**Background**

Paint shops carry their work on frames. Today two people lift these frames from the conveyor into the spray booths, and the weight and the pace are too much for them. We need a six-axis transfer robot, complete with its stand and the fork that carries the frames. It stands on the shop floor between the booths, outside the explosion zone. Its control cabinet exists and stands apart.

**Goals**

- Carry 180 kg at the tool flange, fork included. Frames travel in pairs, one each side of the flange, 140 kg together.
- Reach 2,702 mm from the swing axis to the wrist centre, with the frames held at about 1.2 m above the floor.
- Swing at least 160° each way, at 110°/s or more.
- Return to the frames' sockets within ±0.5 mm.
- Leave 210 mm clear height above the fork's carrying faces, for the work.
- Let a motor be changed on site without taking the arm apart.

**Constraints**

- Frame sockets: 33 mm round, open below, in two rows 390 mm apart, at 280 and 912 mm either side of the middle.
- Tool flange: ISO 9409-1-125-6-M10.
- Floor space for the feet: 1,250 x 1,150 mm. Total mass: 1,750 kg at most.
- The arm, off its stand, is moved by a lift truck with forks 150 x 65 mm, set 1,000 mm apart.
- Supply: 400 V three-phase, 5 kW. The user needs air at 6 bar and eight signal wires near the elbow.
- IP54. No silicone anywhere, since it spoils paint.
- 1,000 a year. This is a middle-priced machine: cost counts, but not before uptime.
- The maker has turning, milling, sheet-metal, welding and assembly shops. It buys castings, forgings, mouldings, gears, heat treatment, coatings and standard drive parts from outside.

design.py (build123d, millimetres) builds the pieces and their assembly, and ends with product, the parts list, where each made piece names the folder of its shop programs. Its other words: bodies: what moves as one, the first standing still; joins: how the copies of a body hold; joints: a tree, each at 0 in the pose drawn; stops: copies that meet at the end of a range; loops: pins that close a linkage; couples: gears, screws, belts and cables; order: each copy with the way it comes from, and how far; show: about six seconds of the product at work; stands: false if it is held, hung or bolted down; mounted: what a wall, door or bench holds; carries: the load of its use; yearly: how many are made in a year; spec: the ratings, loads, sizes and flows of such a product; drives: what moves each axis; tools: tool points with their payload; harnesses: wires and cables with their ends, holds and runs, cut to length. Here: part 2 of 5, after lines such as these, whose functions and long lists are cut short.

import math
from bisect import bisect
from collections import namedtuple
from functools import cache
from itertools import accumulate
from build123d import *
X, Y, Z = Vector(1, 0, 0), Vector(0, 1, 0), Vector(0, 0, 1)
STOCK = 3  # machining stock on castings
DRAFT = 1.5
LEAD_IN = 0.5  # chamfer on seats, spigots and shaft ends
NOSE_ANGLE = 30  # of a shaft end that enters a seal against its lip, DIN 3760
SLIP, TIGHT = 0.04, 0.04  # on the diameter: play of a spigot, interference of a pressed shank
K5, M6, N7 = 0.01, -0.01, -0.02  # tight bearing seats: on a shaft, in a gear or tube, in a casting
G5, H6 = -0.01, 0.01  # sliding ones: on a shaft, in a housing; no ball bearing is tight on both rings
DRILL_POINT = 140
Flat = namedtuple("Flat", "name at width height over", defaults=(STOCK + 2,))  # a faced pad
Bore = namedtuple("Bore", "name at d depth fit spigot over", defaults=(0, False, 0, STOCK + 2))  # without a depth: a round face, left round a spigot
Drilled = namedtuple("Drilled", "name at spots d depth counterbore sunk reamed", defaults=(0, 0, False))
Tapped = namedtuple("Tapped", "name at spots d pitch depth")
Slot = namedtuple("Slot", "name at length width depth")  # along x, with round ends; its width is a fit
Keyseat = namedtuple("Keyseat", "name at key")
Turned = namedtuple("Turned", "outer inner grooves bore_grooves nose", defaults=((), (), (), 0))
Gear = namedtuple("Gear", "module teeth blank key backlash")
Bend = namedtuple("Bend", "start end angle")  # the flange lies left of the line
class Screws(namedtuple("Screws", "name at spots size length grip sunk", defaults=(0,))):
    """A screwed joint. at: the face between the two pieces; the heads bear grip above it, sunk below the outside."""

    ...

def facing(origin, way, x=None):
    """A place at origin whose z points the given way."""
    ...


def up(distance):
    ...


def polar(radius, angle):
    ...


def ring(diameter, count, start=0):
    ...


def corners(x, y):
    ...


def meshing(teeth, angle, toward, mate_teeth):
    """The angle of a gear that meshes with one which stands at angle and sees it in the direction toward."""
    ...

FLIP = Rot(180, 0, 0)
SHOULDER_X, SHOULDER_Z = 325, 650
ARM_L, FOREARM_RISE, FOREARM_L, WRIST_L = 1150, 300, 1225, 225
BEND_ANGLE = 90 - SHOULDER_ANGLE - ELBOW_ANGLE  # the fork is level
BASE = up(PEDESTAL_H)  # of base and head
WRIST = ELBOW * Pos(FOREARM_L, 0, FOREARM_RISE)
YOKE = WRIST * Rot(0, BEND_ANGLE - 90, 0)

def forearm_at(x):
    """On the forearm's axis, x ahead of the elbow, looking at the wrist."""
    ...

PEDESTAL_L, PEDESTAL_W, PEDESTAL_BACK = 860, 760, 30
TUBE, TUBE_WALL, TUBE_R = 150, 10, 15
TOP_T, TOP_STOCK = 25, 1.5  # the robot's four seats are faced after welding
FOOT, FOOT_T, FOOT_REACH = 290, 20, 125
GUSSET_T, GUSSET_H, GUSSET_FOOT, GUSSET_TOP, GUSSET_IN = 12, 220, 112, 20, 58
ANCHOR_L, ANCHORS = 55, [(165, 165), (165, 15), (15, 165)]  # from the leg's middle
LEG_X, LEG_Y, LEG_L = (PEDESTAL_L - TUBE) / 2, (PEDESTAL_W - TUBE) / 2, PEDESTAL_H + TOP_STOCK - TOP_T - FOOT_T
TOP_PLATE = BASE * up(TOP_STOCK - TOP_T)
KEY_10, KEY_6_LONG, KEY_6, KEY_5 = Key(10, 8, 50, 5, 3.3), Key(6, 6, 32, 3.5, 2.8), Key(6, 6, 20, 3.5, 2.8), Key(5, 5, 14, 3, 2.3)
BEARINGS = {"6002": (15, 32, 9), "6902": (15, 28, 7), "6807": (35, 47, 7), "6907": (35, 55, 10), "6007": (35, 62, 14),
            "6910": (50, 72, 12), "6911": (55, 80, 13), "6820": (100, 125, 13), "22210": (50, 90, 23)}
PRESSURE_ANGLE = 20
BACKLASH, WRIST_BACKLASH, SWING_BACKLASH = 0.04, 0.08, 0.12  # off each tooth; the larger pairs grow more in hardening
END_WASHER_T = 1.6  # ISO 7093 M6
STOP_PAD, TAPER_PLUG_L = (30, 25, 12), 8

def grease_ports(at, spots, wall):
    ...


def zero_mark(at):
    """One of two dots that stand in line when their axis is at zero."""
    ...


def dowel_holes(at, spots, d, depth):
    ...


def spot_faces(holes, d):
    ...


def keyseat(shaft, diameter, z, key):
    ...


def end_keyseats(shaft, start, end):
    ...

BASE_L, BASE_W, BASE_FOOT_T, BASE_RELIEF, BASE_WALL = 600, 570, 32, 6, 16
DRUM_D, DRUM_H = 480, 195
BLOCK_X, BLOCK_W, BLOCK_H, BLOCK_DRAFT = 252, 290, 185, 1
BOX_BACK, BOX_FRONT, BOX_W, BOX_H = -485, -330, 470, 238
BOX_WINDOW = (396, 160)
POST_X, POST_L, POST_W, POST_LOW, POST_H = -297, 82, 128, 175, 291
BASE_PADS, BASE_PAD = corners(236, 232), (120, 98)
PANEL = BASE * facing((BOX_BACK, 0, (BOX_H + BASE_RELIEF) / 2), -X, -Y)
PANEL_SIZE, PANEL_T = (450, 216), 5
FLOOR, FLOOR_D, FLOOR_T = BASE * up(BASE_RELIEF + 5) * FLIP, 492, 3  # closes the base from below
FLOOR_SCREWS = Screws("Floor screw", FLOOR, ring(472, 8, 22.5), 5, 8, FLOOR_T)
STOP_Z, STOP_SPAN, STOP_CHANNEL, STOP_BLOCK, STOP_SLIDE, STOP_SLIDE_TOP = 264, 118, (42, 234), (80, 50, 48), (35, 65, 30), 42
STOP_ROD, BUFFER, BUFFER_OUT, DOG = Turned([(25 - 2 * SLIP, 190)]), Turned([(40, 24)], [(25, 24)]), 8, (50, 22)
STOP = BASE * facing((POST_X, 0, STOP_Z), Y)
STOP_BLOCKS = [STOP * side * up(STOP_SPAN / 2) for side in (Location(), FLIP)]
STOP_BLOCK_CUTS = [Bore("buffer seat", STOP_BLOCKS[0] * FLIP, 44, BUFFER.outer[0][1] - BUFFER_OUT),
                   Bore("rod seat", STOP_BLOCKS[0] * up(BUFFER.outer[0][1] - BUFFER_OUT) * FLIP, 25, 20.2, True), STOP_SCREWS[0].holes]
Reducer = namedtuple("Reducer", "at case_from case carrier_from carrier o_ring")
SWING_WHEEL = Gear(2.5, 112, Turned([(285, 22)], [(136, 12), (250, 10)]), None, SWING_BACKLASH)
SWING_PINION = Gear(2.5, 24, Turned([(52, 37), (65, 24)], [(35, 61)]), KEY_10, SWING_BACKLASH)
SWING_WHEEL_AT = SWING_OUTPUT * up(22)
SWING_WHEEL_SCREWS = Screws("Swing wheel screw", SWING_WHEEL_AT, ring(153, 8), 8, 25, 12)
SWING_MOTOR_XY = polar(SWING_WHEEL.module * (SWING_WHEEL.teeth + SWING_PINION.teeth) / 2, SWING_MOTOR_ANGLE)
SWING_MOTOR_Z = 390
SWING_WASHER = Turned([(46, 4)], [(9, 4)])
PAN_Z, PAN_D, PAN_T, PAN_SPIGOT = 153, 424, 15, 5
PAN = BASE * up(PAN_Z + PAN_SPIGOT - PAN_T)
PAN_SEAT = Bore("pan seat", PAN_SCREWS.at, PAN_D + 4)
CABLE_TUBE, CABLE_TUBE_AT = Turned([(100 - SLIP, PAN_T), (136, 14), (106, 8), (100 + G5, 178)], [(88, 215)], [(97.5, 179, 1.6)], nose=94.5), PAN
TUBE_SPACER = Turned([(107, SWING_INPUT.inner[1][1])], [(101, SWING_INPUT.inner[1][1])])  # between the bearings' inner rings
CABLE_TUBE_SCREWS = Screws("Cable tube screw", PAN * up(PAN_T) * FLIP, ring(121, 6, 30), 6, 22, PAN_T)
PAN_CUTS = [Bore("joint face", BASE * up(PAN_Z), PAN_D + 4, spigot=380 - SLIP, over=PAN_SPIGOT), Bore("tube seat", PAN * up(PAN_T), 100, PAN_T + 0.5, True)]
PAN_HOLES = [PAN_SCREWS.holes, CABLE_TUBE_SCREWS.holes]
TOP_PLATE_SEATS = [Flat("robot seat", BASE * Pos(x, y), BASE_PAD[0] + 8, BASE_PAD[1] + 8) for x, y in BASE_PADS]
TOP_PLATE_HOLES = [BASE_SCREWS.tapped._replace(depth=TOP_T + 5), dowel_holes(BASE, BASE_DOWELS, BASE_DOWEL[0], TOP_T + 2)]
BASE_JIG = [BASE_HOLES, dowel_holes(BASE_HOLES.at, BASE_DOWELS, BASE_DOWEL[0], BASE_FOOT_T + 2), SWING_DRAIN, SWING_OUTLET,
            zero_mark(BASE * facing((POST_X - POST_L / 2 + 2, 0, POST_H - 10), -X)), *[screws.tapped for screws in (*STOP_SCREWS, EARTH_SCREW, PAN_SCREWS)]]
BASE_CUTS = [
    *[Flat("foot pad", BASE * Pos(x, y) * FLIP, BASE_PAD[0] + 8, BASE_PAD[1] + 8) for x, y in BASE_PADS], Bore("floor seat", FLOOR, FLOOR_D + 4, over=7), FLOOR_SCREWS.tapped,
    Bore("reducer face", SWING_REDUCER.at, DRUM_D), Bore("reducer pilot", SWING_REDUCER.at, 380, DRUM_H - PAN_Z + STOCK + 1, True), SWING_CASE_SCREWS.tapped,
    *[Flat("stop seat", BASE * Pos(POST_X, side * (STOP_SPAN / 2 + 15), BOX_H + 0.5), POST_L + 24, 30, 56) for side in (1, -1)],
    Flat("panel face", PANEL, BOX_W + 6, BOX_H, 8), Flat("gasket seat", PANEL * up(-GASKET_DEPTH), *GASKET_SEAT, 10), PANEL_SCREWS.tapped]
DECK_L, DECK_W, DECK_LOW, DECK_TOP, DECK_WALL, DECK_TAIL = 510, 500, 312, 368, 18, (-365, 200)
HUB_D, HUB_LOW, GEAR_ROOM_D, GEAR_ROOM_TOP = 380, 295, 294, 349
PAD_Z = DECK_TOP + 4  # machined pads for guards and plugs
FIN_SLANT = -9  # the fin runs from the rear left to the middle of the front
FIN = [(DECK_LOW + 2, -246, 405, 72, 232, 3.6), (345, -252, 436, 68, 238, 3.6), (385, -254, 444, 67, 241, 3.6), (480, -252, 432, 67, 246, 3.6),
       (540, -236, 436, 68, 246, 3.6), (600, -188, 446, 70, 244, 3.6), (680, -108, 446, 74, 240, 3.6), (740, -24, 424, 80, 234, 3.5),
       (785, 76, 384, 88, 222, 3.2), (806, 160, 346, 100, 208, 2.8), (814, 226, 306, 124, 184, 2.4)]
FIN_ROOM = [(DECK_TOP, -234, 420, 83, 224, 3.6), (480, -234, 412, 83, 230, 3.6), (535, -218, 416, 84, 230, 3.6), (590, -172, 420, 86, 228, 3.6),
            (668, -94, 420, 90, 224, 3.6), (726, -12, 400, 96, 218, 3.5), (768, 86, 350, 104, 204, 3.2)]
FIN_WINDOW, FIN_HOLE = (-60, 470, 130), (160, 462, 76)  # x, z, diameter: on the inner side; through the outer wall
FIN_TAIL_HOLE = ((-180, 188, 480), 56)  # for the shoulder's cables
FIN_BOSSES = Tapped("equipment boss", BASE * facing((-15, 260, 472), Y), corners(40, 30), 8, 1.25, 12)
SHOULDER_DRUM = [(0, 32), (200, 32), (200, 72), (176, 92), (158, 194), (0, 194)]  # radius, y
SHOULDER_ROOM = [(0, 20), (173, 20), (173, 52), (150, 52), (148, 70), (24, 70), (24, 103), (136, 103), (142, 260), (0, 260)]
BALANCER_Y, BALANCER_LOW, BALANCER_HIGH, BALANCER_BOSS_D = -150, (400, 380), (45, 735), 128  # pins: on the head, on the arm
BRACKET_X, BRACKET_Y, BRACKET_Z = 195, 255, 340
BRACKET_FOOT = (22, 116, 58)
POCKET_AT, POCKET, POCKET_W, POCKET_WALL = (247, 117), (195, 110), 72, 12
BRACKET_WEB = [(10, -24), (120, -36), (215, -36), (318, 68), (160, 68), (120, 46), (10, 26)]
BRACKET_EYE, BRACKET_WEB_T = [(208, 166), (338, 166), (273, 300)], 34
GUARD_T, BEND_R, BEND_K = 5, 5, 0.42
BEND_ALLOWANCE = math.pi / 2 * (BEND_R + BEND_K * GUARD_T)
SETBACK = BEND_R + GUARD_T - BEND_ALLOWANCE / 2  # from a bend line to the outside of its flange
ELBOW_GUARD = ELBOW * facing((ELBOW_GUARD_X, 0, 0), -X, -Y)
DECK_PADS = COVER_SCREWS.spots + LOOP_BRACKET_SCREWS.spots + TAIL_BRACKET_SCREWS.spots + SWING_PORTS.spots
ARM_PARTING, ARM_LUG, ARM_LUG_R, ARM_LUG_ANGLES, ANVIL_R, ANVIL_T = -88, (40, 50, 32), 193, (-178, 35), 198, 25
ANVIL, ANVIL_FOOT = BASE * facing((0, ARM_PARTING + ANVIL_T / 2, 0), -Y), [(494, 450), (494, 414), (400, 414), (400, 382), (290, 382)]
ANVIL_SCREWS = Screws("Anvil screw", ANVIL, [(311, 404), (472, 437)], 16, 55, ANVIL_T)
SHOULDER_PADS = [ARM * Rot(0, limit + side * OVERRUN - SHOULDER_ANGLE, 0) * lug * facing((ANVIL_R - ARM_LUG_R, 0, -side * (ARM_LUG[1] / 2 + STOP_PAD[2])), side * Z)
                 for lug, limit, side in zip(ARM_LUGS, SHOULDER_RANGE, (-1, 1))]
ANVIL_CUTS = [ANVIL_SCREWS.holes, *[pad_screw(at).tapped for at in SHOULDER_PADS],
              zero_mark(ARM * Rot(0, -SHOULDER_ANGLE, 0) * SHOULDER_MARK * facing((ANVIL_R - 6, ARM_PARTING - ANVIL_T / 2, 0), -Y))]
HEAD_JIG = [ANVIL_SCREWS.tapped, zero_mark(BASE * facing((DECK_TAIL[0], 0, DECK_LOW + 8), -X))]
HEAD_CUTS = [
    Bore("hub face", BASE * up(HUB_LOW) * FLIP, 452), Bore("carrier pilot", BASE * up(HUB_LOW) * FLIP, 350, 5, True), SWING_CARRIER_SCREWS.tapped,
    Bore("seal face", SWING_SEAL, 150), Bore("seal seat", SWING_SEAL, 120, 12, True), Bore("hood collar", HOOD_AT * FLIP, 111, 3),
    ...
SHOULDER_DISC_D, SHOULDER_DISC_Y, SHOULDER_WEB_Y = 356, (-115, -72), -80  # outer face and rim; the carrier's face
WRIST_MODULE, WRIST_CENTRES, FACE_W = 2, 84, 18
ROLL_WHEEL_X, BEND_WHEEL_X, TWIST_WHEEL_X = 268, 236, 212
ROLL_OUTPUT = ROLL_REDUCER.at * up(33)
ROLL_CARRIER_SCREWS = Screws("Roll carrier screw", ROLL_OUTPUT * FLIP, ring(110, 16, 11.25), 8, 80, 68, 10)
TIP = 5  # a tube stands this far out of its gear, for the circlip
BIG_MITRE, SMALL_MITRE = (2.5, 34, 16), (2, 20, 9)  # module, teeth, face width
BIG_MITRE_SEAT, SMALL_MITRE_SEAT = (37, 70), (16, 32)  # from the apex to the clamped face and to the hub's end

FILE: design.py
ROLL_SHAFT_AT, BEND_SHAFT_AT, TWIST_SHAFT_AT = forearm_at(ROLL_WHEEL_X - TIP), forearm_at(BEND_WHEEL_X - TIP), forearm_at(TWIST_WHEEL_X + 0.5)
# The inner shafts are located at the wrist; their rear bearings slide in their seats, 1 clear of the floors.
ROLL_SHAFT = Turned([(55 + K5, 47), (60, 614), (55 - SLIP, 30)], [(47 + H6, 8), (44, 683)], [(52, 2.85, 2.15)])
BEND_SHAFT = Turned([(35 + K5, 39), (40, 768), (35 + K5, 155)], [(28 + H6, 8), (24, 947), (28 + M6, 7)], [(33, 3.4, 1.6), (33, 957, 1.6)])
# The twist shaft is a tube with a stub welded into each end. It first whirls at 3800 rpm and runs at 2750 at most.
TWIST_SHAFT_L, TWIST_TUBE_D, TWIST_TUBE_WALL, STUB_IN, STUB_OUT = 996, 22, 2, 30, 6
REAR_STUB, FRONT_STUB = (Turned([journal, (18 - SLIP, STUB_OUT + STUB_IN)]) for journal in ((15 + K5, 25.5), (15 + G5, 22.5)))
FRONT_STUB_AT, TWIST_TUBE_AT = TWIST_SHAFT_AT * up(TWIST_SHAFT_L) * FLIP, TWIST_SHAFT_AT * up(REAR_STUB.outer[0][1] + STUB_OUT)
TWIST_TUBE_L = TWIST_SHAFT_L - REAR_STUB.outer[0][1] - FRONT_STUB.outer[0][1] - 2 * STUB_OUT
ROLL_SHAFT_CUTS = [keyseat(ROLL_SHAFT_AT, 55, z, KEY_6) for z in (21, 677)]
BEND_SHAFT_CUTS = [keyseat(BEND_SHAFT_AT, 35, z, KEY_6) for z in (20, 940)]
TWIST_SHAFT_KEYSEATS = end_keyseats(TWIST_SHAFT_AT, 0, TWIST_SHAFT_L)


def end_screw(at):
    """Draws a gear that stands 0.5 over its shaft's end against the bearing behind it."""
    return Screws("End screw", at, [(0, 0)], 6, 12, END_WASHER_T + 0.5)


TWIST_SHAFT_SCREWS = [end_screw(TWIST_SHAFT_AT * FLIP), end_screw(FRONT_STUB_AT * FLIP)]
REAR_STUB_CUTS, FRONT_STUB_CUTS = ([seat, screws.tapped] for seat, screws in zip(TWIST_SHAFT_KEYSEATS, TWIST_SHAFT_SCREWS))
BEARING_SPACER = Turned([(42, 93)], [(36, 93)])

# ---------------------------------------------------------------- wrist

WRIST_FLANGE = [(0, -193), (76, -193), (76, -169), (42, -141), (0, -141)]  # radius, x
WRIST_SIDE, WRIST_HUB_R, WRIST_NECK_Y = [(-160, 44), (-62, 44), (-40, 57), (0, 58)], 58, (-52, 57)
WRIST_ROOM = [(0, -194), (23, -194), (23, -71), (30, -71), (32, -56), (46.5, -43), (46.5, -4), (0, -4)]
BEND_OUTPUT, SUPPORT_FACE = WRIST * facing((0, -56, 0), -Y), WRIST * facing((0, 62, 0), Y)
SUPPORT_BEARING, WRIST_SEAL = BEARINGS["6910"], (50, 72, 7)  # the left cheek hangs on this bearing, behind its seal
CHEEK_D, CHEEK_Y, GEAR_CHEEK_Y, YOKE_DROP, YOKE_HALF, CROSS_DROP, TUNNEL_R = 236, (-122, -60), (66, 130), 150, 78, 104, 33
GEAR_CHEEK = [(-68, 68), (-68, -30), (-54, -YOKE_DROP), (54, -YOKE_DROP), (68, -30), (68, 68)]
GEAR_POCKETS, GEAR_FLOOR_Y = [(108, 0), (90, CROSS_DROP / 2), (76, CROSS_DROP)], 92  # diameter, drop
BEND_REDUCER = Reducer(YOKE * facing((0, -100, 0), -Y), -38, Turned([(160 - SLIP, 38), (189, 14), (158, 16)], [(141, 68)]),
                       -47, Turned([(100 - SLIP, 3), (140, 76)], [(58, 17), (55 + H6, 10), (43, 36), (55 + H6, 16)]), (157, 2, -8))
BEND_INPUT_AT = WRIST * facing((0, 0, 0), -Y, -X) * Rot(0, 0, 180 / BIG_MITRE[1])
BEND_INPUT = Turned([(35 + K5, 48), (41, 36), (35 + K5, 15)], (), [(33, 3.4, 1.6), (33, 94, 1.6)])
BEND_BEARINGS = [BEND_INPUT_AT * up(BIG_MITRE_SEAT[1] + y) for y in (0, 46)]  # in the carrier, on both sides of the input's teeth
BEND_INPUT_KEYSEAT = keyseat(BEND_INPUT_AT, 35, 54, KEY_6)
BEND_CASE_SCREWS = Screws("Bend case screw", BEND_REDUCER.at, ring(175, 16), 8, 35, 14)
BEND_CARRIER_SCREWS = Screws("Bend carrier screw", BEND_OUTPUT, ring(118, 16, 11.25), 8, 80, 68, 8)
ROUND_COVER, GEAR_COVER = YOKE * facing((0, CHEEK_Y[0], 0), -Y), YOKE * facing((0, GEAR_CHEEK_Y[1], 0), Y, -X)
ROUND_COVER_WALL = [(0, 28), (88, 28), (99, 12), (117, 12), (118, -STOCK), (96, -STOCK), (95.5, 5), (92, 6), (83, 21), (0, 21)]  # radius, height
GEAR_COVER_H, GEAR_COVER_RECESS = 20, ([(-48, 48), (-30, -134), (30, -134), (48, 48)], 29)
ROUND_COVER_SCREWS = Screws("Round cover screw", ROUND_COVER, ring(214, 8, 22.5), 6, 16, 5, 7)
BEND_OUTLET = grease_ports(ROUND_COVER * up(ROUND_COVER_WALL[0][1] - 1), [(45, -52)], 6)
GEAR_COVER_SCREWS = Screws("Gear cover screw", GEAR_COVER, [(s * x, y) for x, y in ((45, 45), (57, -42), (38, -134)) for s in (1, -1)], 5, 20, 10, 10)
GEAR_COVER_PORTS = grease_ports(GEAR_COVER * up(GEAR_COVER_H - 3), [(0, 30), (0, -78)], 9)
SLEEVES = [YOKE * facing((0, 0, -drop), Y) for drop in (0, CROSS_DROP)]  # their y points at the flange
SLEEVE_Y = SMALL_MITRE_SEAT[1] + 1
SLEEVE = Turned([(50 + K5, GEAR_FLOOR_Y - SLEEVE_Y), (72, 8)], [(32 + H6, 8), (28, 50), (32 + H6, 9)])
SLEEVE_SCREWS = [Screws("Sleeve screw", at * up(GEAR_FLOOR_Y), ring(62, 4, 45), 5, 20, 8) for at in SLEEVES]
CROSS_GEAR, CROSS_GEAR_Y = Gear(2, 26, Turned([(23, 1), (28, 7), (56, FACE_W)], [(15, 26)]), KEY_5, BACKLASH), 100
IDLER_GROOVE = (33.7, 13, 1.3)  # for a circlip DIN 472 32 x 1.2, which holds the idler on its bearing
IDLER = Gear(2, 26, Turned([(56, FACE_W)], [(28, 4), (32 + M6, 14)], bore_grooves=[IDLER_GROOVE]), None, BACKLASH)
UPPER_ANGLE = 270 - BEND_ANGLE + 180 / SMALL_MITRE[1]
IDLER_ANGLE = meshing(CROSS_GEAR.teeth, UPPER_ANGLE, 90, IDLER.teeth)
LOWER_ANGLE = meshing(IDLER.teeth, IDLER_ANGLE, 90, CROSS_GEAR.teeth)
CROSS_SHAFTS = [at * Rot(0, 0, angle) for at, angle in zip(SLEEVES, (UPPER_ANGLE, LOWER_ANGLE))]
CROSS_SHAFT, CROSS_SHAFT_Y = Turned([(15 + K5, 24.5), (20, 50), (15 + K5, 34.5)]), SMALL_MITRE_SEAT[0] + 0.5
CROSS_KEYSEATS = [seat for at in CROSS_SHAFTS for seat in end_keyseats(at, CROSS_SHAFT_Y, CROSS_SHAFT_Y + 109)]
CROSS_SCREWS = [end_screw(at * end) for at in CROSS_SHAFTS for end in (up(CROSS_SHAFT_Y) * FLIP, up(CROSS_SHAFT_Y + 109))]
CROSS_SHAFT_CUTS = [*CROSS_KEYSEATS[:2], *[screws.tapped for screws in CROSS_SCREWS[:2]]]
IDLER_SEAT = YOKE * facing((0, GEAR_FLOOR_Y, -CROSS_DROP / 2), Y)
IDLER_AT = IDLER_SEAT * up(16) * Rot(0, 0, IDLER_ANGLE)
IDLER_PIN = Turned([(15 + TIGHT, 16), (21, 20), (15 + G5, 8.5)])
IDLER_SCREW = end_screw(IDLER_SEAT * up(28.5))
# The twist input runs in a ball bearing in the case's neck, and with its tail in the carrier's needle rollers.
TWIST_REDUCER = Reducer(YOKE * up(-YOKE_DROP) * FLIP, -14, Turned([(42, 7), (130 - SLIP, 7), (200, 13), (2 * YOKE_HALF - 1, 30)], [(32 + M6, 9), (28, 4), (121, 44)]),
                        0, Turned([(120 - SLIP, 48)], [(24, 28), (20 + SLIP, 14)]), (127, 2, -3.5))
TWIST_CASE_SCREWS = Screws("Twist case screw", TWIST_REDUCER.at, [polar(89, side + a) for side in (90, 270) for a in (-45, -27, 27, 45)], 8, 30, 13)
BRIDGE = [(YOKE_HALF, -132), (0, -60)]  # the roof over the lower mitres: eave and ridge
TWIST_INLET = grease_ports(YOKE * facing((0, -24, BRIDGE[1][1]), Vector(BRIDGE[1][1] - BRIDGE[0][1], 0, YOKE_HALF).normalized(), -Y), [(0, 40)], 12)
TWIST_OUTLET = grease_ports(TWIST_REDUCER.at * facing((0, YOKE_HALF - 0.5, 34), Y), [(0, 0)], 16)
TWIST_INPUT_AT = YOKE * facing((0, 0, -CROSS_DROP), -Z, Y) * Rot(0, 0, 90 - LOWER_ANGLE + 180 / SMALL_MITRE[1])
TWIST_INPUT = Turned([(15 + G5, 24.5), (20, 45)])
TWIST_INPUT_KEYSEAT, TWIST_INPUT_SCREW = end_keyseats(TWIST_INPUT_AT, CROSS_SHAFT_Y, 0)[0], end_screw(TWIST_INPUT_AT * up(CROSS_SHAFT_Y) * FLIP)
END_SCREWS = [*TWIST_SHAFT_SCREWS, *CROSS_SCREWS, IDLER_SCREW, TWIST_INPUT_SCREW]
WRIST_PORT = grease_ports(forearm_at(FOREARM_L + WRIST_HUB_R - 1), [(0, 0)], 10)  # also lets a key reach the twist shaft's screw
WRIST_BODY_CUTS = [
    Bore("flange face", ROLL_OUTPUT * FLIP * up(3), 158), Bore("carrier pilot", ROLL_OUTPUT * FLIP * up(3), 140, 3, True),
    Bore("rear bearing seat", ROLL_OUTPUT * FLIP, 62 + H6, 14, True),
    Bore("front bearing seat", ROLL_OUTPUT * up(14) * FLIP, 55 + H6, 104, True), ROLL_CARRIER_SCREWS.tapped,
    Bore("reducer face", BEND_OUTPUT, 142), Bore("carrier pilot", BEND_OUTPUT, 100, 4, True), BEND_CARRIER_SCREWS.tapped,
    Bore("bearing face", SUPPORT_FACE, 104), Bore("support bearing seat", SUPPORT_FACE, SUPPORT_BEARING[1] + H6, WRIST_SEAL[2] + SUPPORT_BEARING[2], True),
    *spot_faces(WRIST_PORT, 18), WRIST_PORT]
WRIST_BODY_JIG = [zero_mark(WRIST * facing((-180, -WRIST_FLANGE[1][0], 0), -Y)), zero_mark(WRIST * facing((0, 36, WRIST_HUB_R), Z))]
YOKE_JIG = [TWIST_INLET, zero_mark(YOKE * facing((GEAR_CHEEK[-1][0], GEAR_CHEEK_Y[0] + 7, 0), X))]
YOKE_CUTS = [
    Bore("cover face", ROUND_COVER, CHEEK_D + 6), Bore("reducer face", ROUND_COVER, 194, 22), Bore("reducer pilot", BEND_REDUCER.at, 160, 41, True),
    BEND_CASE_SCREWS.tapped, ROUND_COVER_SCREWS.tapped,
    Flat("gear cover face", GEAR_COVER * Pos(0, -42), 150, 236),
    *[Bore("gear pocket", GEAR_COVER * Pos(0, -drop), d, GEAR_CHEEK_Y[1] - GEAR_FLOOR_Y) for d, drop in GEAR_POCKETS],
    *[Bore("sleeve seat", screws.at, 50 + 2 * K5, depth, True) for screws, depth in zip(SLEEVE_SCREWS, (27, 65))], *[screws.tapped for screws in SLEEVE_SCREWS],
    Bore("idler pin seat", IDLER_SEAT, 15, 18, True), GEAR_COVER_SCREWS.tapped,
    Flat("twist reducer face", TWIST_REDUCER.at * Pos(0, -14), 170, 254), Bore("twist reducer pilot", TWIST_REDUCER.at, 130, 8, True), TWIST_CASE_SCREWS.tapped]
ROUND_COVER_CUTS = [Bore("joint face", ROUND_COVER * FLIP, CHEEK_D + 6), ROUND_COVER_SCREWS.holes, *spot_faces(BEND_OUTLET, 18), BEND_OUTLET]
GEAR_COVER_CUTS = [Flat("joint face", GEAR_COVER * Pos(0, -42) * FLIP, 150, 236), GEAR_COVER_SCREWS.holes, *spot_faces(GEAR_COVER_PORTS, 18), GEAR_COVER_PORTS]

# ---------------------------------------------------------------- tool flange (ISO 9409-1-125-6-M10) and fork

TOOL = YOKE * up(-WRIST_L) * FLIP
FLANGE_D, FLANGE_T = 160, 30
FLANGE = Turned([(FLANGE_D - SLIP, FLANGE_T)], [(120, 3), (30, 19), (80, 8)])  # 160 h8 outside, 80 H7 inside; the screws' heads lie under the pilot's floor
FLANGE_AT = TOOL * up(-FLANGE_T)
FLANGE_SCREWS = Screws("Flange screw", FLANGE_AT * up(3), ring(58, 8), 12, 25, 6, 13)
FLANGE_JIG = [zero_mark(FLANGE_AT * facing((FLANGE_D / 2, 0, 7), X))]
ADAPTER = Turned([(80 - SLIP, 7), (166, 13)], [(40, 20)])
ADAPTER_SCREWS = Screws("Adapter screw", TOOL, ring(125, 6, 30), 10, 25, 13)
TOOL_DOWEL = [(62.5, 0)]
FLANGE_CUTS = [FLANGE_SCREWS.holes, ADAPTER_SCREWS.tapped, dowel_holes(TOOL, TOOL_DOWEL, 10, 12)]
ADAPTER_CUTS = [ADAPTER_SCREWS.holes, dowel_holes(TOOL * FLIP, TOOL_DOWEL, 10, 8)]  # blind: the dowel can't drop out
SPACER_D, SPACER_WALL, SPACER_L, SPACER_FOOT_D, SPACER_FOOT_T = 70, 12.5, 217, 150, 15  # steel: its welds see 36 MPa at the wrist's rated moment
FORK = TOOL * up(13 + SPACER_L + SPACER_FOOT_T) * FLIP  # on top of the fork plate
FORK_PLATE, FORK_PLATE_T = (240, 456), 15
TINE, TINE_L, TINE_Y, TINE_MITRE = 30, 1930, 195, 40
STRAP, STRAP_T, STRAP_PITCH = (240, 62), 8, 42  # its screws pass beside the tine, which has no hole where it is bent most
CONE_D, CONE_H, CONE_RIM, CONE_TIP, CONE_SHANK, CONE_X = 32, 32, 4, 2, (10, 20), (-912, -280, 280, 912)
TINES = [FORK * Pos(0, y, -FORK_PLATE_T) for y in (-TINE_Y, TINE_Y)]
SPACER_SCREWS = Screws("Spacer screw", FORK, ring(110, 6), 10, 30, SPACER_FOOT_T)
TINE_SCREWS = [Screws("Tine screw", at * FLIP, corners(105, STRAP_PITCH / 2), 8, 50, TINE + STRAP_T) for at in TINES]
TINE_CUTS = [Drilled("cone seat", TINES[0], [(x, 0) for x in CONE_X], CONE_SHANK[0], TINE + 2, reamed=True)]


# ---------------------------------------------------------------- connector panel and encoder board

PANEL_FACE, PANEL_INSIDE = PANEL * up(PANEL_T), PANEL * Rot(0, 180, 0)
HEAVY_FLANGE, HEAVY_CUTOUT, HEAVY_BACK = (43, 113, 4), (35, 86), 6  # bulkhead housing of size 16B
HEAVY_SOCKETS = [PANEL_FACE * Pos(x, 0) for x in (-45, -110)]  # motors and brakes; encoders
HEAVY_SCREWS = [Screws("Socket screw", at, corners(16, 51.5), 4, 8, HEAVY_FLANGE[2]) for at in HEAVY_SOCKETS]
USER_SOCKET_BACK, AIR_UNION_BACK = 18, 22
USER_HOLE = 16.2  # takes an M12 panel socket or an 8 mm bulkhead union
PANEL_USER, GUARD_USER = [(-168, 25), (-168, -25)], [(180, 215), (220, 215)]  # wires, air
USER_SOCKETS, AIR_UNIONS = ([PANEL_FACE * Pos(*low), ELBOW_GUARD * Pos(*high, GUARD_T)] for low, high in zip(PANEL_USER, GUARD_USER))
BOARD_SIZE, BOARD_T, BOARD_HOLES, BOARD_HOLE_D, STANDOFF_L = (130, 80), 1.6, corners(60, 35) + [(0, 35), (0, -35)], 3.2, 10
CELL_AT, CELL_HOLES, CELL_HOLE_D = (-54, 20), [(2.75, 6), (49.25, -6)], 2.6  # the holder's plus pin, and its rivets from there
HATCH, HATCH_SIZE, HATCH_T, HATCH_WINDOW = PANEL_FACE * Pos(80, 15), (170, 120), 6, (140, 90)  # comes out with the board, for a change of cell
HATCH_WASHER_T = 0.5  # DIN 6798 A 4.3: they cut through the coat, and earth the hatch and the board's screens
HATCH_SCREWS = Screws("Hatch screw", HATCH, corners(77, 52), 4, 10, HATCH_T + HATCH_WASHER_T)
BOARD = HATCH * Rot(0, 180, 0) * up(STANDOFF_L)
BOARD_SCREWS = Screws("Board screw", BOARD, BOARD_HOLES, 3, 6, BOARD_T)
STANDOFFS = Screws("Standoff", BOARD * up(-STANDOFF_L), BOARD_HOLES, 3, 6, 0)
TONGUE, TONGUE_FOOT, TONGUE_L = PANEL_INSIDE * Pos(0, -76), [(-20, 0), (20, 0), (20, 42), (-20, 42)], 260  # the harness is tied to it
TONGUE_SCREWS = Screws("Tongue screw", TONGUE, [(-10, 28), (10, 28)], 5, 10, GUARD_T)
EARTH_BAR, EARTH_BAR_SIZE, EARTH_WAYS, EARTH_PITCH = PANEL_INSIDE * Pos(95, -69), (100, 9, 12), 8, 9  # on a bare strip of the panel
EARTH_BAR_SCREWS = Screws("Earth bar screw", EARTH_BAR, ring(88, 2), 4, 16, EARTH_BAR_SIZE[2])
PANEL_CUTS = [screws.tapped._replace(depth=PANEL_T + 2) for screws in (*HEAVY_SCREWS, HATCH_SCREWS, TONGUE_SCREWS, EARTH_BAR_SCREWS)]


# ---------------------------------------------------------------- ways of modelling

ON_FLOOR, HANGING = (Align.CENTER, Align.CENTER, Align.MIN), (Align.CENTER, Align.CENTER, Align.MAX)
SIDE = Plane.XZ  # x forward, y up; offset() goes to the right side, -Y
UPRIGHT = Plane((0, 0, 0), x_dir=Z, z_dir=Y)  # for rows that climb: along z, then x, then y


def outline(points, radius=0):
    """A polygon with rounded corners."""
    turn = sum(a[0] * b[1] - b[0] * a[1] for a, b in zip(points, [*points[1:], points[0]]))
    with BuildSketch() as sketch:
        Polygon(*(points if turn > 0 else points[::-1]), align=None)
        if radius:
            fillet(sketch.vertices(), radius)
    return sketch.sketch


def spun(points, radius=0, between=(-math.inf, math.inf)):
    """The profile of (radius, z) revolved, its corners between two heights rounded."""
    with BuildPart() as part:
        with BuildSketch(Plane.XZ) as profile:
            add(outline(points))
            if radius:
                fillet([v for v in profile.vertices() if v.X > 0 and between[0] < v.Y < between[1]], radius)
        revolve(axis=Axis.Z)
    return part.part


def section(x, y0, y1, z0, z1, fullness, mid):
    """The outline across a link at x: an ellipse at fullness 2, nearly square at 6, drafted both ways from mid."""
    y, half, edges = (y0 + y1) / 2, (y1 - y0) / 2, []
    for high in (z1 - mid, z0 - mid):
        lean = math.tan(math.radians(DRAFT)) * abs(high)
        turns = [k * math.pi / 400 for k in range(401)]
        rise = [math.sin(t) ** (2 / fullness) if 0 < k < 400 else 0 for k, t in enumerate(turns)]
        fine = [Vector(x, y + (half - lean * r) * math.copysign(abs(math.cos(t)) ** (2 / fullness), math.cos(t)), mid + high * r) for t, r in zip(turns, rise)]
        run = [0, *accumulate((b - a).length for a, b in zip(fine, fine[1:]))]
        spots = [(bisect(run, s) - 1, s) for s in (run[-1] * k / 12 for k in range(1, 12))]
        points = [fine[0], *(fine[i] + (fine[i + 1] - fine[i]) * ((s - run[i]) / (run[i + 1] - run[i])) for i, s in spots), fine[-1]]
        ways = [Vector(0, -lean, way * high).normalized() * (run[-1] / 12) for way in (1, -1)]
        edges.append(Edge.make_spline(points, ways, parameters=list(range(13)), scale=False))
    return Wire(edges)


def evened(rows, count=16):
    """Rows at even steps, on curves that pass through the given ones and never overshoot them."""
    steps = [math.hypot(b[0] - a[0], max(abs(v - u) for u, v in zip(a[1:5], b[1:5]))) for a, b in zip(rows, rows[1:])]
    rates = [[(v - u) / h for u, v in zip(a, b)] for a, b, h in zip(rows, rows[1:], steps)]
    slopes = [rates[0], *([2 * p * q / (p + q) if p * q > 0 else 0 for p, q in zip(a, b)] for a, b in zip(rates, rates[1:])), rates[-1]]
    starts = [0, *accumulate(steps)]
    for s in (i * starts[-1] / (count - 1) for i in range(count)):
        k = min(bisect(starts, s), len(steps)) - 1
        t, h = (s - starts[k]) / steps[k], steps[k]
        yield [(1 + 2 * t) * (1 - t) ** 2 * a + t * (1 - t) ** 2 * h * p + t * t * (3 - 2 * t) * b + t * t * (t - 1) * h * q
               for a, b, p, q in zip(rows[k], rows[k + 1], slopes[k], slopes[k + 1])]


def row_at(along, before, after):
    """The row at a place between two others."""
    share = (along - before[0]) / (after[0] - before[0])
    return [a + share * (b - a) for a, b in zip(before, after)]


def lofted(rows, plane, parting=None):
    """A smooth solid through the rows, widest at the parting, or else halfway."""
    return Solid.make_loft([plane * section(*row, (row[3] + row[4]) / 2 if parting is None else parting) for row in evened(rows)])


def blend(part, radius, where):
    """Rounds those inside corners of the piece being built whose middle is where it says."""
    sides = {}
    for face in part.faces():
        for edge in face.edges().filter_by(lambda edge: where(edge @ 0.5)):
            sides.setdefault(edge, []).append(face.normal_at(edge @ 0.5))
    fillet([edge for edge, normals in sides.items() if normals[0].cross(normals[-1]).dot(edge % 0.5) < -0.1], radius)


def stepped(steps, side):
    """Points (radius, z) along turned steps, outside (side 1) or inside (-1), with a chamfer on each sharp edge."""
    points, z = [], 0
    for k, (d, length) in enumerate(steps):
        before, after = (side * (d - steps[n][0]) / 2 if 0 <= n < len(steps) else math.inf for n in (k - 1, k + 1))
        r, edge = d / 2, d / 2 - side * LEAD_IN
        points += [(edge, z), (r, z + LEAD_IN)] if before > LEAD_IN else [(r, z)]
        z += length
        points += [(r, z - LEAD_IN), (edge, z)] if after > LEAD_IN else [(r, z)]
    return points


def length_of(steps):
    return sum(length for _, length in steps)


def outside_of(piece):
    """Points along the outside of a turned piece; a nose takes the place of the last chamfer."""
    points, r, length = stepped(piece.outer, 1), piece.outer[-1][0] / 2, length_of(piece.outer)
    if piece.nose:
        points[-2:] = [(r, length - (r - piece.nose / 2) / math.tan(math.radians(NOSE_ANGLE))), (piece.nose / 2, length)]
    return points


def bore_of(piece):
    """Points along the inside of a turned piece; a blind bore ends on the axis."""
    length, depth = length_of(piece.outer), length_of(piece.inner)
    if math.isclose(depth, length):
        return stepped(piece.inner, -1)
    blind = [*stepped(piece.inner, -1)[:-2], (piece.inner[-1][0] / 2, depth)] if depth else []
    return [*blind, (0, depth), (0, length)]


def turned(piece):
    with BuildPart() as part:
        with BuildSketch(Plane.XZ):
            add(outline(outside_of(piece) + bore_of(piece)[::-1]))
            for d, z, width in piece.grooves:
                with Locations((d / 2, z)):
                    Rectangle(5, width, align=Align.MIN, mode=Mode.SUBTRACT)
            for d, z, width in piece.bore_grooves:
                with Locations((0, z)):
                    Rectangle(d / 2, width, align=Align.MIN, mode=Mode.SUBTRACT)
        revolve(axis=Axis.Z)
    return part.part


def point_of(d):
    """The height of a drill's point."""
    return d / 2 / math.tan(math.radians(DRILL_POINT / 2))


def cutter(cut):
    """The room that a machined feature takes out, at its own origin."""
    over = STOCK + 2
    if isinstance(cut, Flat):
        with BuildPart() as room:
            with BuildSketch():
                RectangleRounded(cut.width, cut.height, 10)
            extrude(amount=cut.over)
        return room.part
    if isinstance(cut, Keyseat):
        cut = Slot(cut.name, cut.at, cut.key.length, cut.key.width, cut.key.shaft_depth)
    if isinstance(cut, Slot):
        with BuildPart() as room:
            with BuildSketch(Plane.XY.offset(1)):
                SlotOverall(cut.length, cut.width)
            extrude(amount=-1 - cut.depth)
        return room.part
    r = cut.d / 2
    if isinstance(cut, Tapped):
        core, drilled = (cut.d - cut.pitch) / 2, cut.depth + 2 * cut.pitch
        return spun([(0, 1), (r, 1), (r, -cut.depth), (core, -cut.depth), (core, -drilled), (0, -drilled - point_of(2 * core))])
    if isinstance(cut, Drilled):
        mouth = [(cut.counterbore / 2, over), (cut.counterbore / 2, -cut.sunk), (r, -cut.sunk)] if cut.counterbore else [(r, 1)]
        return spun([(0, mouth[0][1]), *mouth, (r, -cut.depth), (0, -cut.depth - point_of(cut.d))])
    if cut.spigot:
        s = cut.spigot / 2
        return spun([(s, 0), (r, 0), (r, cut.over + 1), (s - LEAD_IN - 1, cut.over + 1), (s, cut.over - LEAD_IN)])
    mouth = [(r + LEAD_IN, 0.1), (r + LEAD_IN, 0), (r, -LEAD_IN)] if cut.fit else [(r, cut.over)]
    return spun([(0, mouth[0][1]), *mouth, (r, -cut.depth), (0, -cut.depth)])


def machine(cuts, place):
    """Takes the features out of the piece that is being built, which stands at place in the robot."""
    for kinds in ((Flat, Bore), (Drilled, Tapped, Slot, Keyseat)):
        rooms = [(cut, cutter(cut)) for cut in cuts if isinstance(cut, kinds)]
        if rooms:
            add([place.inverse() * cut.at * Pos(x, y) * room for cut, room in rooms for x, y in getattr(cut, "spots", [(0, 0)])], mode=Mode.SUBTRACT)


def machined(blank, cuts, place):
    with BuildPart() as part:
        add(blank)
        machine(cuts, place)
    return part.part


def flank(module, teeth, backlash):
    """Root, pitch point and tip of an involute flank, as (radius, angle from the tooth's middle in degrees)."""
    pitch, pressure = module * teeth / 2, math.radians(PRESSURE_ANGLE)
    base, root = pitch * math.cos(pressure), pitch - 1.25 * module

    def half(r):
        roll = math.acos(min(base / r, 1))
        return math.degrees((math.pi * module / 2 - backlash) / (2 * pitch) + math.tan(pressure) - pressure - math.tan(roll) + roll)

    return [(r, half(r)) for r in (root, max(base, root + 0.2 * module), pitch, pitch + module)]


def hub_keyway(bore, key, length):
    with Locations((bore / 4 + key.hub_depth / 2, 0, 0)):
        Box(bore / 2 + key.hub_depth, key.width, length, align=ON_FLOOR, mode=Mode.SUBTRACT)


def rim_of(gear):
    """Where a gear's teeth start, and their width."""
    rim = max(gear.blank.outer)
    return length_of(gear.blank.outer[:gear.blank.outer.index(rim)]), rim[1]


def spur_gear(gear, cuts=(), place=Location()):
    """A turned hub with its ring of teeth; a tooth and the keyway point along x."""
    (start, width), sides = rim_of(gear), flank(gear.module, gear.teeth, gear.backlash)
    root = sides[0][0]
    rising, falling = ([polar(r, side * a) for r, a in sides] for side in (-1, 1))
    with BuildLine() as tooth:
        Line(*rising[:2])
        ThreePointArc(*rising[1:])
        Line(rising[-1], falling[-1])
        ThreePointArc(*falling[:0:-1])
        Polyline(falling[1], falling[0], polar(root, 360 / gear.teeth - sides[0][1]))
    teeth = Wire([Rot(0, 0, 360 * k / gear.teeth) * edge for k in range(gear.teeth) for edge in tooth.edges()])
    with BuildPart() as part:
        add(turned(gear.blank._replace(outer=[(min(d, 2 * root - 1), length) for d, length in gear.blank.outer])))
        if gear.key:
            hub_keyway(gear.blank.inner[0][0], gear.key, gear.blank.inner[0][1])
        machine(cuts, place)
        extrude(up(start) * Face(teeth, [Wire.make_circle(root - 1.5)]), width, dir=Z)
    return part.part


def bend_frame(bend):
    """x runs along the bend, y into its flange."""
    return Location(Plane((*bend.start, 0), x_dir=Vector(bend.end) - Vector(bend.start), z_dir=Z))


def bend_axis(bend):
    height = GUARD_T + BEND_R if bend.angle > 0 else -BEND_R
    return bend_frame(bend) * Pos(0, -BEND_ALLOWANCE / 2, height)


def fold(bend):
    """Moves a flange from the flat to where the bend puts it."""
    axis = bend_axis(bend)
    return axis * Rot(bend.angle, 0, 0) * Pos(0, -BEND_ALLOWANCE) * axis.inverse()

def folded(web, flanges):
    """A guard of sheet: its web, and for each (bend, sketch in the flat) the bend and the flange behind it."""
    with BuildPart() as part:
        extrude(web, GUARD_T, dir=Z)
        for bend, sketch in flanges:
            frame, length = bend_frame(bend), math.dist(bend.start, bend.end)
            zone = frame * Pos(-1, -BEND_ALLOWANCE / 2) * Solid.make_box(length + 2, BEND_ALLOWANCE, GUARD_T)
            add(zone, mode=Mode.SUBTRACT)
            edge = frame * facing((length / 2, -BEND_ALLOWANCE / 2, GUARD_T / 2), Y) * Face.make_rect(length, GUARD_T)
            axis = bend_axis(bend).x_axis
            add(Solid.revolve(edge, abs(bend.angle), axis if bend.angle > 0 else -axis))
            add(fold(bend) * (Solid.extrude(sketch.face(), Z * GUARD_T) - zone))
    return part.part


def flange_on(start, end, points, angle):
    """A flange on the web's edge from start to end, with its outside flush with that edge. points: (out from the corner, along the edge)."""
    along = (Vector(end) - Vector(start)).normalized()
    out = Z.cross(along)
    line = [tuple(Vector(p) - out * SETBACK)[:2] for p in (start, end)]
    return Bend(*line, angle), outline([tuple(Vector(start) + out * (max(u, SETBACK) - 2 * SETBACK) + along * v)[:2] for u, v in points])


def plain_flange(start, end, width, angle):
    length = math.dist(start, end)
    return flange_on(start, end, [(0, 0), (width - 6, 0), (width, 6), (width, length - 6), (width - 6, length), (0, length)], angle)


def plate(sketch, thickness, cuts=(), place=Location()):
    with BuildPart() as part:
        extrude(sketch, thickness, dir=Z)
        machine(cuts, place)
    return part.part


# ---------------------------------------------------------------- pedestal


def square_tube(length):
    with BuildPart() as tube:
        with BuildSketch():
            RectangleRounded(TUBE, TUBE, TUBE_R)
            RectangleRounded(TUBE - 2 * TUBE_WALL, TUBE - 2 * TUBE_WALL, TUBE_R - TUBE_WALL, mode=Mode.SUBTRACT)
        extrude(amount=length / 2, both=True)
    return tube.part


def make_leg():
    return square_tube(LEG_L)


def make_long_rail():
    return square_tube(PEDESTAL_L - 2 * TUBE)


def make_short_rail():
    return square_tube(PEDESTAL_W - 2 * TUBE)


def top_plate_flat():
    with BuildSketch() as flat:
        with Locations((-PEDESTAL_BACK, 0)):
            RectangleRounded(PEDESTAL_L, PEDESTAL_W, TUBE_R)
    return flat.sketch


def make_top_plate():
    return plate(top_plate_flat(), TOP_T, TOP_PLATE_SEATS + TOP_PLATE_HOLES, TOP_PLATE)


def foot_flat():
    with BuildSketch() as flat:
        with Locations((TUBE / 2 + FOOT_REACH, TUBE / 2 + FOOT_REACH)):
            RectangleRounded(FOOT, FOOT, 12, align=Align.MAX)
        with Locations(*ANCHORS, (0, 0)):  # the middle hole vents the leg
            Circle(10, mode=Mode.SUBTRACT)
    return flat.sketch


def make_foot():
    return plate(foot_flat(), FOOT_T)


def gusset_flat():
    """Its inner corner is cut away for the leg's weld."""
    return outline([(12, 0), (GUSSET_FOOT, 0), (GUSSET_FOOT, 8), (GUSSET_TOP, GUSSET_H), (0, GUSSET_H), (0, 12)])


def make_gusset():
    return plate(gusset_flat(), GUSSET_T)


# ---------------------------------------------------------------- base


def drafted_block(x0, x1, width, low, top, radius):
    """A block that narrows upward, with round upright and top edges."""
    with BuildPart() as block:
        with BuildSketch(Plane.XY.offset(low)):
            with Locations(((x0 + x1) / 2, 0)):
                RectangleRounded(x1 - x0, width, radius + 10)
        extrude(amount=top - low, taper=BLOCK_DRAFT)
        fillet(block.edges().group_by(Axis.Z)[-1], radius)
    return block.part


@cache
def base_skin():
    with BuildPart() as base:
        with BuildSketch(Plane.XY.offset(BASE_RELIEF)):
            RectangleRounded(BASE_L, BASE_W, 34)
        extrude(amount=BASE_FOOT_T - BASE_RELIEF, taper=DRAFT)
        fillet(base.edges().group_by(Axis.Z)[-1], 5)
        with BuildSketch(Plane.XY.offset(BASE_RELIEF)):
            Circle(DRUM_D / 2)
        extrude(amount=DRUM_H + STOCK - BASE_RELIEF, taper=DRAFT)
        add(drafted_block(BOX_FRONT - 40, BLOCK_X, BLOCK_W, BASE_RELIEF, BLOCK_H, 14))
        add(drafted_block(BOX_BACK - 2 * STOCK, BOX_FRONT, BOX_W, BASE_RELIEF, BOX_H, 6))
        add(drafted_block(POST_X - POST_L / 2, POST_X + POST_L / 2, POST_W, POST_LOW, POST_H, 4))
        blend(base, 8, lambda p: p.X < BOX_FRONT + 5 or p.X < -DRUM_D / 2 and p.Z > POST_LOW)
        blend(base, 10, lambda p: p.X > BOX_FRONT + 20 and BASE_RELIEF + 1 < p.Z < BLOCK_H + 1)
        with BuildSketch(Plane.XY.offset(BASE_RELIEF)):
            with Locations(*BASE_PADS):
                RectangleRounded(*BASE_PAD, 31)
        extrude(amount=-BASE_RELIEF - STOCK, taper=3)
        half, floor = STOP_CHANNEL[0] / 2, STOP_CHANNEL[1]
        channel = outline([(POST_X + x, z) for x, z in ((1 - half, floor), (half - 1, floor), (half + 1, POST_H + 10), (-half - 1, POST_H + 10))], 4)
        extrude(SIDE * channel, POST_W, both=True, mode=Mode.SUBTRACT)
    return base.part


@cache
def base_room():
    """With the prints of its core."""
    floor, roof = BASE_RELIEF + BASE_WALL, PAN_Z - STOCK
    with BuildPart() as room:
        add(spun([(0, -40), (DRUM_D / 2 - BASE_WALL - 3, -40), (DRUM_D / 2 - BASE_WALL, BASE_RELIEF), (DRUM_D / 2 - BASE_WALL - 4, roof),
                  (187, roof), (184, DRUM_H + 45), (0, DRUM_H + 45)]))
        add(drafted_block(BOX_FRONT - 60, -150, BLOCK_W - 2 * BASE_WALL, floor, roof - 2, 8))
        add(drafted_block(120, BLOCK_X - BASE_WALL, BLOCK_W - 2 * BASE_WALL, BASE_FOOT_T + 2, roof - 2, 8))
        add(drafted_block(BOX_BACK + 20, BOX_FRONT - BASE_WALL, BOX_W - 2 * BASE_WALL, floor, BOX_H - BASE_WALL, 6))
        add(drafted_block(POST_X - 24, POST_X + 24, POST_W - 44, roof - 20, STOP_CHANNEL[1] - BASE_WALL, 3))
        with BuildSketch(BASE.inverse() * PANEL * up(-30)):
            RectangleRounded(*BOX_WINDOW, 20)
        extrude(amount=60)
    return room.part


def casting(skin, room):
    with BuildPart() as part:
        add(skin)
        add(room, mode=Mode.SUBTRACT)
    return part.part


def make_base():
    return machined(casting(base_skin(), base_room()), [*BASE_CUTS, PAN_SEAT, *BASE_JIG], BASE)


def floor_cover_flat():
    with BuildSketch() as flat:
        Circle(FLOOR_D / 2)
        with Locations(*FLOOR_SCREWS.spots):
            Circle(FLOOR_SCREWS.holes.d / 2, mode=Mode.SUBTRACT)
    return flat.sketch


def make_floor_cover():
    return plate(floor_cover_flat(), FLOOR_T)


def make_stop_block():
    with BuildSketch() as flat:
        Rectangle(*STOP_BLOCK[:2])
    return plate(flat.sketch, STOP_BLOCK[2], STOP_BLOCK_CUTS, STOP_BLOCKS[0])


STOP_SLIDE_AT = STOP * FLIP * up(-STOP_SLIDE[2] / 2)
STOP_SLIDE_CUTS = [Drilled("rod hole", STOP_SLIDE_AT * up(STOP_SLIDE[2]), [(0, 0)], 25, STOP_SLIDE[2] + 2, reamed=True)]


def make_stop_slide():
    with BuildSketch() as flat:
        with Locations((0, STOP_SLIDE_TOP)):
            Rectangle(*STOP_SLIDE[:2], align=(Align.CENTER, Align.MAX))
    return plate(flat.sketch, STOP_SLIDE[2], STOP_SLIDE_CUTS, STOP_SLIDE_AT)


def make_stop_rod():
    return turned(STOP_ROD)


def pan_flat():
    with BuildSketch() as flat:
        Circle(PAN_D / 2)
        Circle(PAN_CUTS[1].d / 2 - 2, mode=Mode.SUBTRACT)
    return flat.sketch


def make_grease_pan():
    return plate(pan_flat(), PAN_T, PAN_CUTS + PAN_HOLES, PAN)


def make_cable_tube():
    return machined(turned(CABLE_TUBE), [CABLE_TUBE_SCREWS.tapped], CABLE_TUBE_AT)


def make_tube_spacer():
    return turned(TUBE_SPACER)


def make_swing_wheel():
    return spur_gear(SWING_WHEEL, [SWING_WHEEL_SCREWS.holes], SWING_WHEEL_AT)


def make_swing_pinion():
    return spur_gear(SWING_PINION)


def make_swing_washer():
    return turned(SWING_WASHER)


# ---------------------------------------------------------------- turning head


def bosses(holes, place, height):
    with Locations(*[place.inverse() * holes.at * Pos(x, y, STOCK) for x, y in holes.spots]):
        Cone(13, 11, height, align=HANGING)


def pad_edge(at, place):
    """The inner and outer end of a stop pad's seat, as (x, z) of the casting that stands at place."""
    ends = [(place.inverse() * at * Pos(x, 0)).position for x in (-STOP_PAD[0] / 2, STOP_PAD[0] / 2 + 2)]
    return [(p.X, p.Z) for p in ends]


@cache
def head_skin():
    shoulder = facing((SHOULDER_X, 0, SHOULDER_Z), Y)
    with BuildPart() as head:
        with BuildSketch(Plane.XY.offset(DECK_LOW)) as deck:
            Rectangle(DECK_L, DECK_W)
            add(outline([(DECK_TAIL[0], -DECK_TAIL[1] / 2), (-DECK_L / 2, -170), (-DECK_L / 2, 170), (DECK_TAIL[0], DECK_TAIL[1] / 2)]))
            add(outline([(DECK_L / 2, -190), (BALANCER_LOW[0], -110), (BALANCER_LOW[0], 80), (DECK_L / 2, 150)]))
            fillet(deck.vertices(), 24)
        extrude(amount=DECK_TOP - DECK_LOW)
        fillet(head.edges().group_by(Axis.Z)[-1], 6)
        with BuildSketch(Plane.XY.offset(HUB_LOW - STOCK)):
            Circle(HUB_D / 2)
            with Locations(SWING_MOTOR_XY):
                Circle(52)
        extrude(amount=30)
        with BuildSketch(Plane.XY.offset(DECK_TOP - 10)):
            with Locations(SWING_MOTOR_XY):
                RectangleRounded(184, 184, 24)
        extrude(amount=SWING_MOTOR_Z + STOCK - DECK_TOP + 10)
        with Locations(*[(x, y, DECK_TOP - 8) for x, y in DECK_PADS]):
            Cylinder(14, PAD_Z + STOCK - DECK_TOP + 8, align=ON_FLOOR)
        with Locations(*[(x, y, BRACKET_Z) for x, y in corners(BRACKET_X, BRACKET_Y + STOCK - 14)]):
            Box(BRACKET_FOOT[1], 28, 52)
        add(shoulder * spun(SHOULDER_DRUM, 8, (40, 300)))
        boss = [(0, BALANCER_Y - STOCK), (BALANCER_BOSS_D / 2 - 2, BALANCER_Y - STOCK), (BALANCER_BOSS_D / 2 + 2, 110), (0, 110)]
        add(facing((BALANCER_LOW[0], 0, BALANCER_LOW[1]), Y) * spun(boss, 20, (0, 200)))
        add(lofted(FIN, UPRIGHT.rotated((0, 0, FIN_SLANT))))
        blend(head, 10, lambda p: p.X > 100 and p.Z > 460)
        blend(head, 5, lambda p: math.dist((p.X, p.Y), SWING_MOTOR_XY) < 122 and p.Z > DECK_TOP - 1)
        bosses(FIN_BOSSES, BASE, 22)
        with Locations(up(DECK_TOP - 8)):
            Cone(61, 60, 18, align=ON_FLOOR)
        with BuildSketch(Plane.XY.offset(HUB_LOW - STOCK)):
            with Locations((-POST_X, 0)):
                RectangleRounded(*DOG, 4)
        extrude(amount=DECK_LOW - HUB_LOW + 2 * STOCK, taper=-DRAFT)
        for x, z in ANVIL_SCREWS.spots:
            with BuildSketch(BASE.inverse() * ANVIL * up(-2)):
                SlotCenterPoint(((x + BALANCER_LOW[0]) / 2, (z + BALANCER_LOW[1]) / 2), (x, z), 40)
            extrude(amount=-44)
            with Locations(BASE.inverse() * ANVIL * Pos(x, z, STOCK)):
                Cone(19, 18, STOCK + 3, align=HANGING)
    return head.part


@cache
def head_rooms():
    """Under the deck, round the gears, in the shoulder and in the fin."""
    shoulder, roof = facing((SHOULDER_X, 0, SHOULDER_Z), Y), DECK_TOP - DECK_WALL - 1
    with BuildPart() as under:
        with BuildSketch(Plane.XY.offset(DECK_LOW - 1)):
            RectangleRounded(DECK_L - 2 * DECK_WALL, 2 * BRACKET_Y - 76, 20)
            with Locations((DECK_TAIL[0] + DECK_WALL + 22, 0)):
                RectangleRounded(150, DECK_TAIL[1], 20, align=(Align.MIN, Align.CENTER))
            with Locations((265, -40)):
                RectangleRounded(120, 170, 20)
            with Locations((10 - POST_X, 14)):  # the dog's root
                RectangleRounded(DOG[0] + 30, DOG[1] + 44, 8, mode=Mode.SUBTRACT)
            Circle(HUB_D / 2 + 1, mode=Mode.SUBTRACT)
            with Locations(SWING_MOTOR_XY):
                Circle(53, mode=Mode.SUBTRACT)
        extrude(amount=roof - DECK_LOW + 1)
    with BuildPart() as gears:
        seal = GEAR_ROOM_TOP - 1 - STOCK
        add(spun([(0, HUB_LOW - 10), (GEAR_ROOM_D / 2, HUB_LOW - 10), (GEAR_ROOM_D / 2 - 1, GEAR_ROOM_TOP), (72, GEAR_ROOM_TOP), (70, seal),
                  (49, seal), (49, DECK_TOP + 15), (0, DECK_TOP + 15)]))
        with Locations((*SWING_MOTOR_XY, 310)):
            Cylinder(35, 90, align=ON_FLOOR)
    with BuildPart() as fin:
        add(lofted(FIN_ROOM, UPRIGHT.rotated((0, 0, FIN_SLANT))))
        add(shoulder * spun([(0, 0), (218, 0), (218, 56), (160, 96), (156, 260), (0, 260)]), mode=Mode.SUBTRACT)
        add(facing((BALANCER_LOW[0], 0, BALANCER_LOW[1]), Y) * spun([(0, BALANCER_Y - 10), (22, BALANCER_Y - 10), (22, -80), (42, -80), (46, 90), (0, 90)]))
        for (x, z, d), y0, y1 in ((FIN_WINDOW, 60, 150), (FIN_HOLE, 140, 250)):
            with Locations(facing((x, y0, z), Y)):
                Cylinder(d / 2, y1 - y0, align=ON_FLOOR)
        with Locations(facing(FIN_TAIL_HOLE[0], -X)):
            Cylinder(FIN_TAIL_HOLE[1] / 2, 60, align=ON_FLOOR)
    return [under.part, gears.part, shoulder * spun(SHOULDER_ROOM), fin.part]


def make_turning_head():
    return machined(casting(head_skin(), head_rooms()), HEAD_CUTS + HEAD_JIG, BASE)


def anvil_flat():
    rear, front = (pad_edge(at, BASE) for at in SHOULDER_PADS)
    with BuildSketch() as flat:
        add(outline([*rear[::-1], *front, *ANVIL_FOOT]))
        for centre, d in (((SHOULDER_X, SHOULDER_Z), SHOULDER_DISC_D), (BALANCER_LOW, BALANCER_BOSS_D)):
            with Locations(centre):
                Circle(d / 2 + 4, mode=Mode.SUBTRACT)
    return flat.sketch


def make_anvil():
    return plate(anvil_flat(), ANVIL_T, ANVIL_CUTS, ANVIL)


@cache
def bracket_casting():
    """x points away from the deck; the mould parts in the plane of the web."""
    with BuildSketch() as pocket:
        with Locations(POCKET_AT):
            RectangleRounded(*POCKET, 14)
    with BuildSketch() as eye:
        add(outline(BRACKET_EYE))
        fillet(eye.vertices().sort_by(Axis.Y)[-1], 38)
    with BuildSketch() as foot:
        with Locations((-STOCK, 0)):
            RectangleRounded(BRACKET_FOOT[0] + STOCK + 1, BRACKET_FOOT[2], 4, align=(Align.MIN, Align.CENTER))
    with BuildSketch() as openings:
        with Locations(POCKET_AT):
            RectangleRounded(POCKET[0] - 2 * POCKET_WALL, POCKET[1] - 2 * POCKET_WALL, 6)
        with Locations((BRACKET_EYE[2][0], 203)):
            Circle(24)
        with Locations((140, 4)):
            Circle(18)
    with BuildPart() as bracket:
        for sketch, width in ((pocket.sketch, POCKET_W), (eye.sketch, BRACKET_WEB_T), (outline(BRACKET_WEB, 5), BRACKET_WEB_T), (foot.sketch, BRACKET_FOOT[1])):
            extrude(SIDE * sketch, width / 2, taper=DRAFT)
        extrude(SIDE.offset(POCKET_W / 2) * openings.sketch, -POCKET_W / 2, taper=DRAFT, mode=Mode.SUBTRACT)
        mirror(about=SIDE)
        for side, radius in ((-1, 10), (1, 4)):
            blend(bracket, radius, lambda p: abs(p.Z - POCKET_AT[1] - side * POCKET[1] / 2) < 4)
    return bracket.part
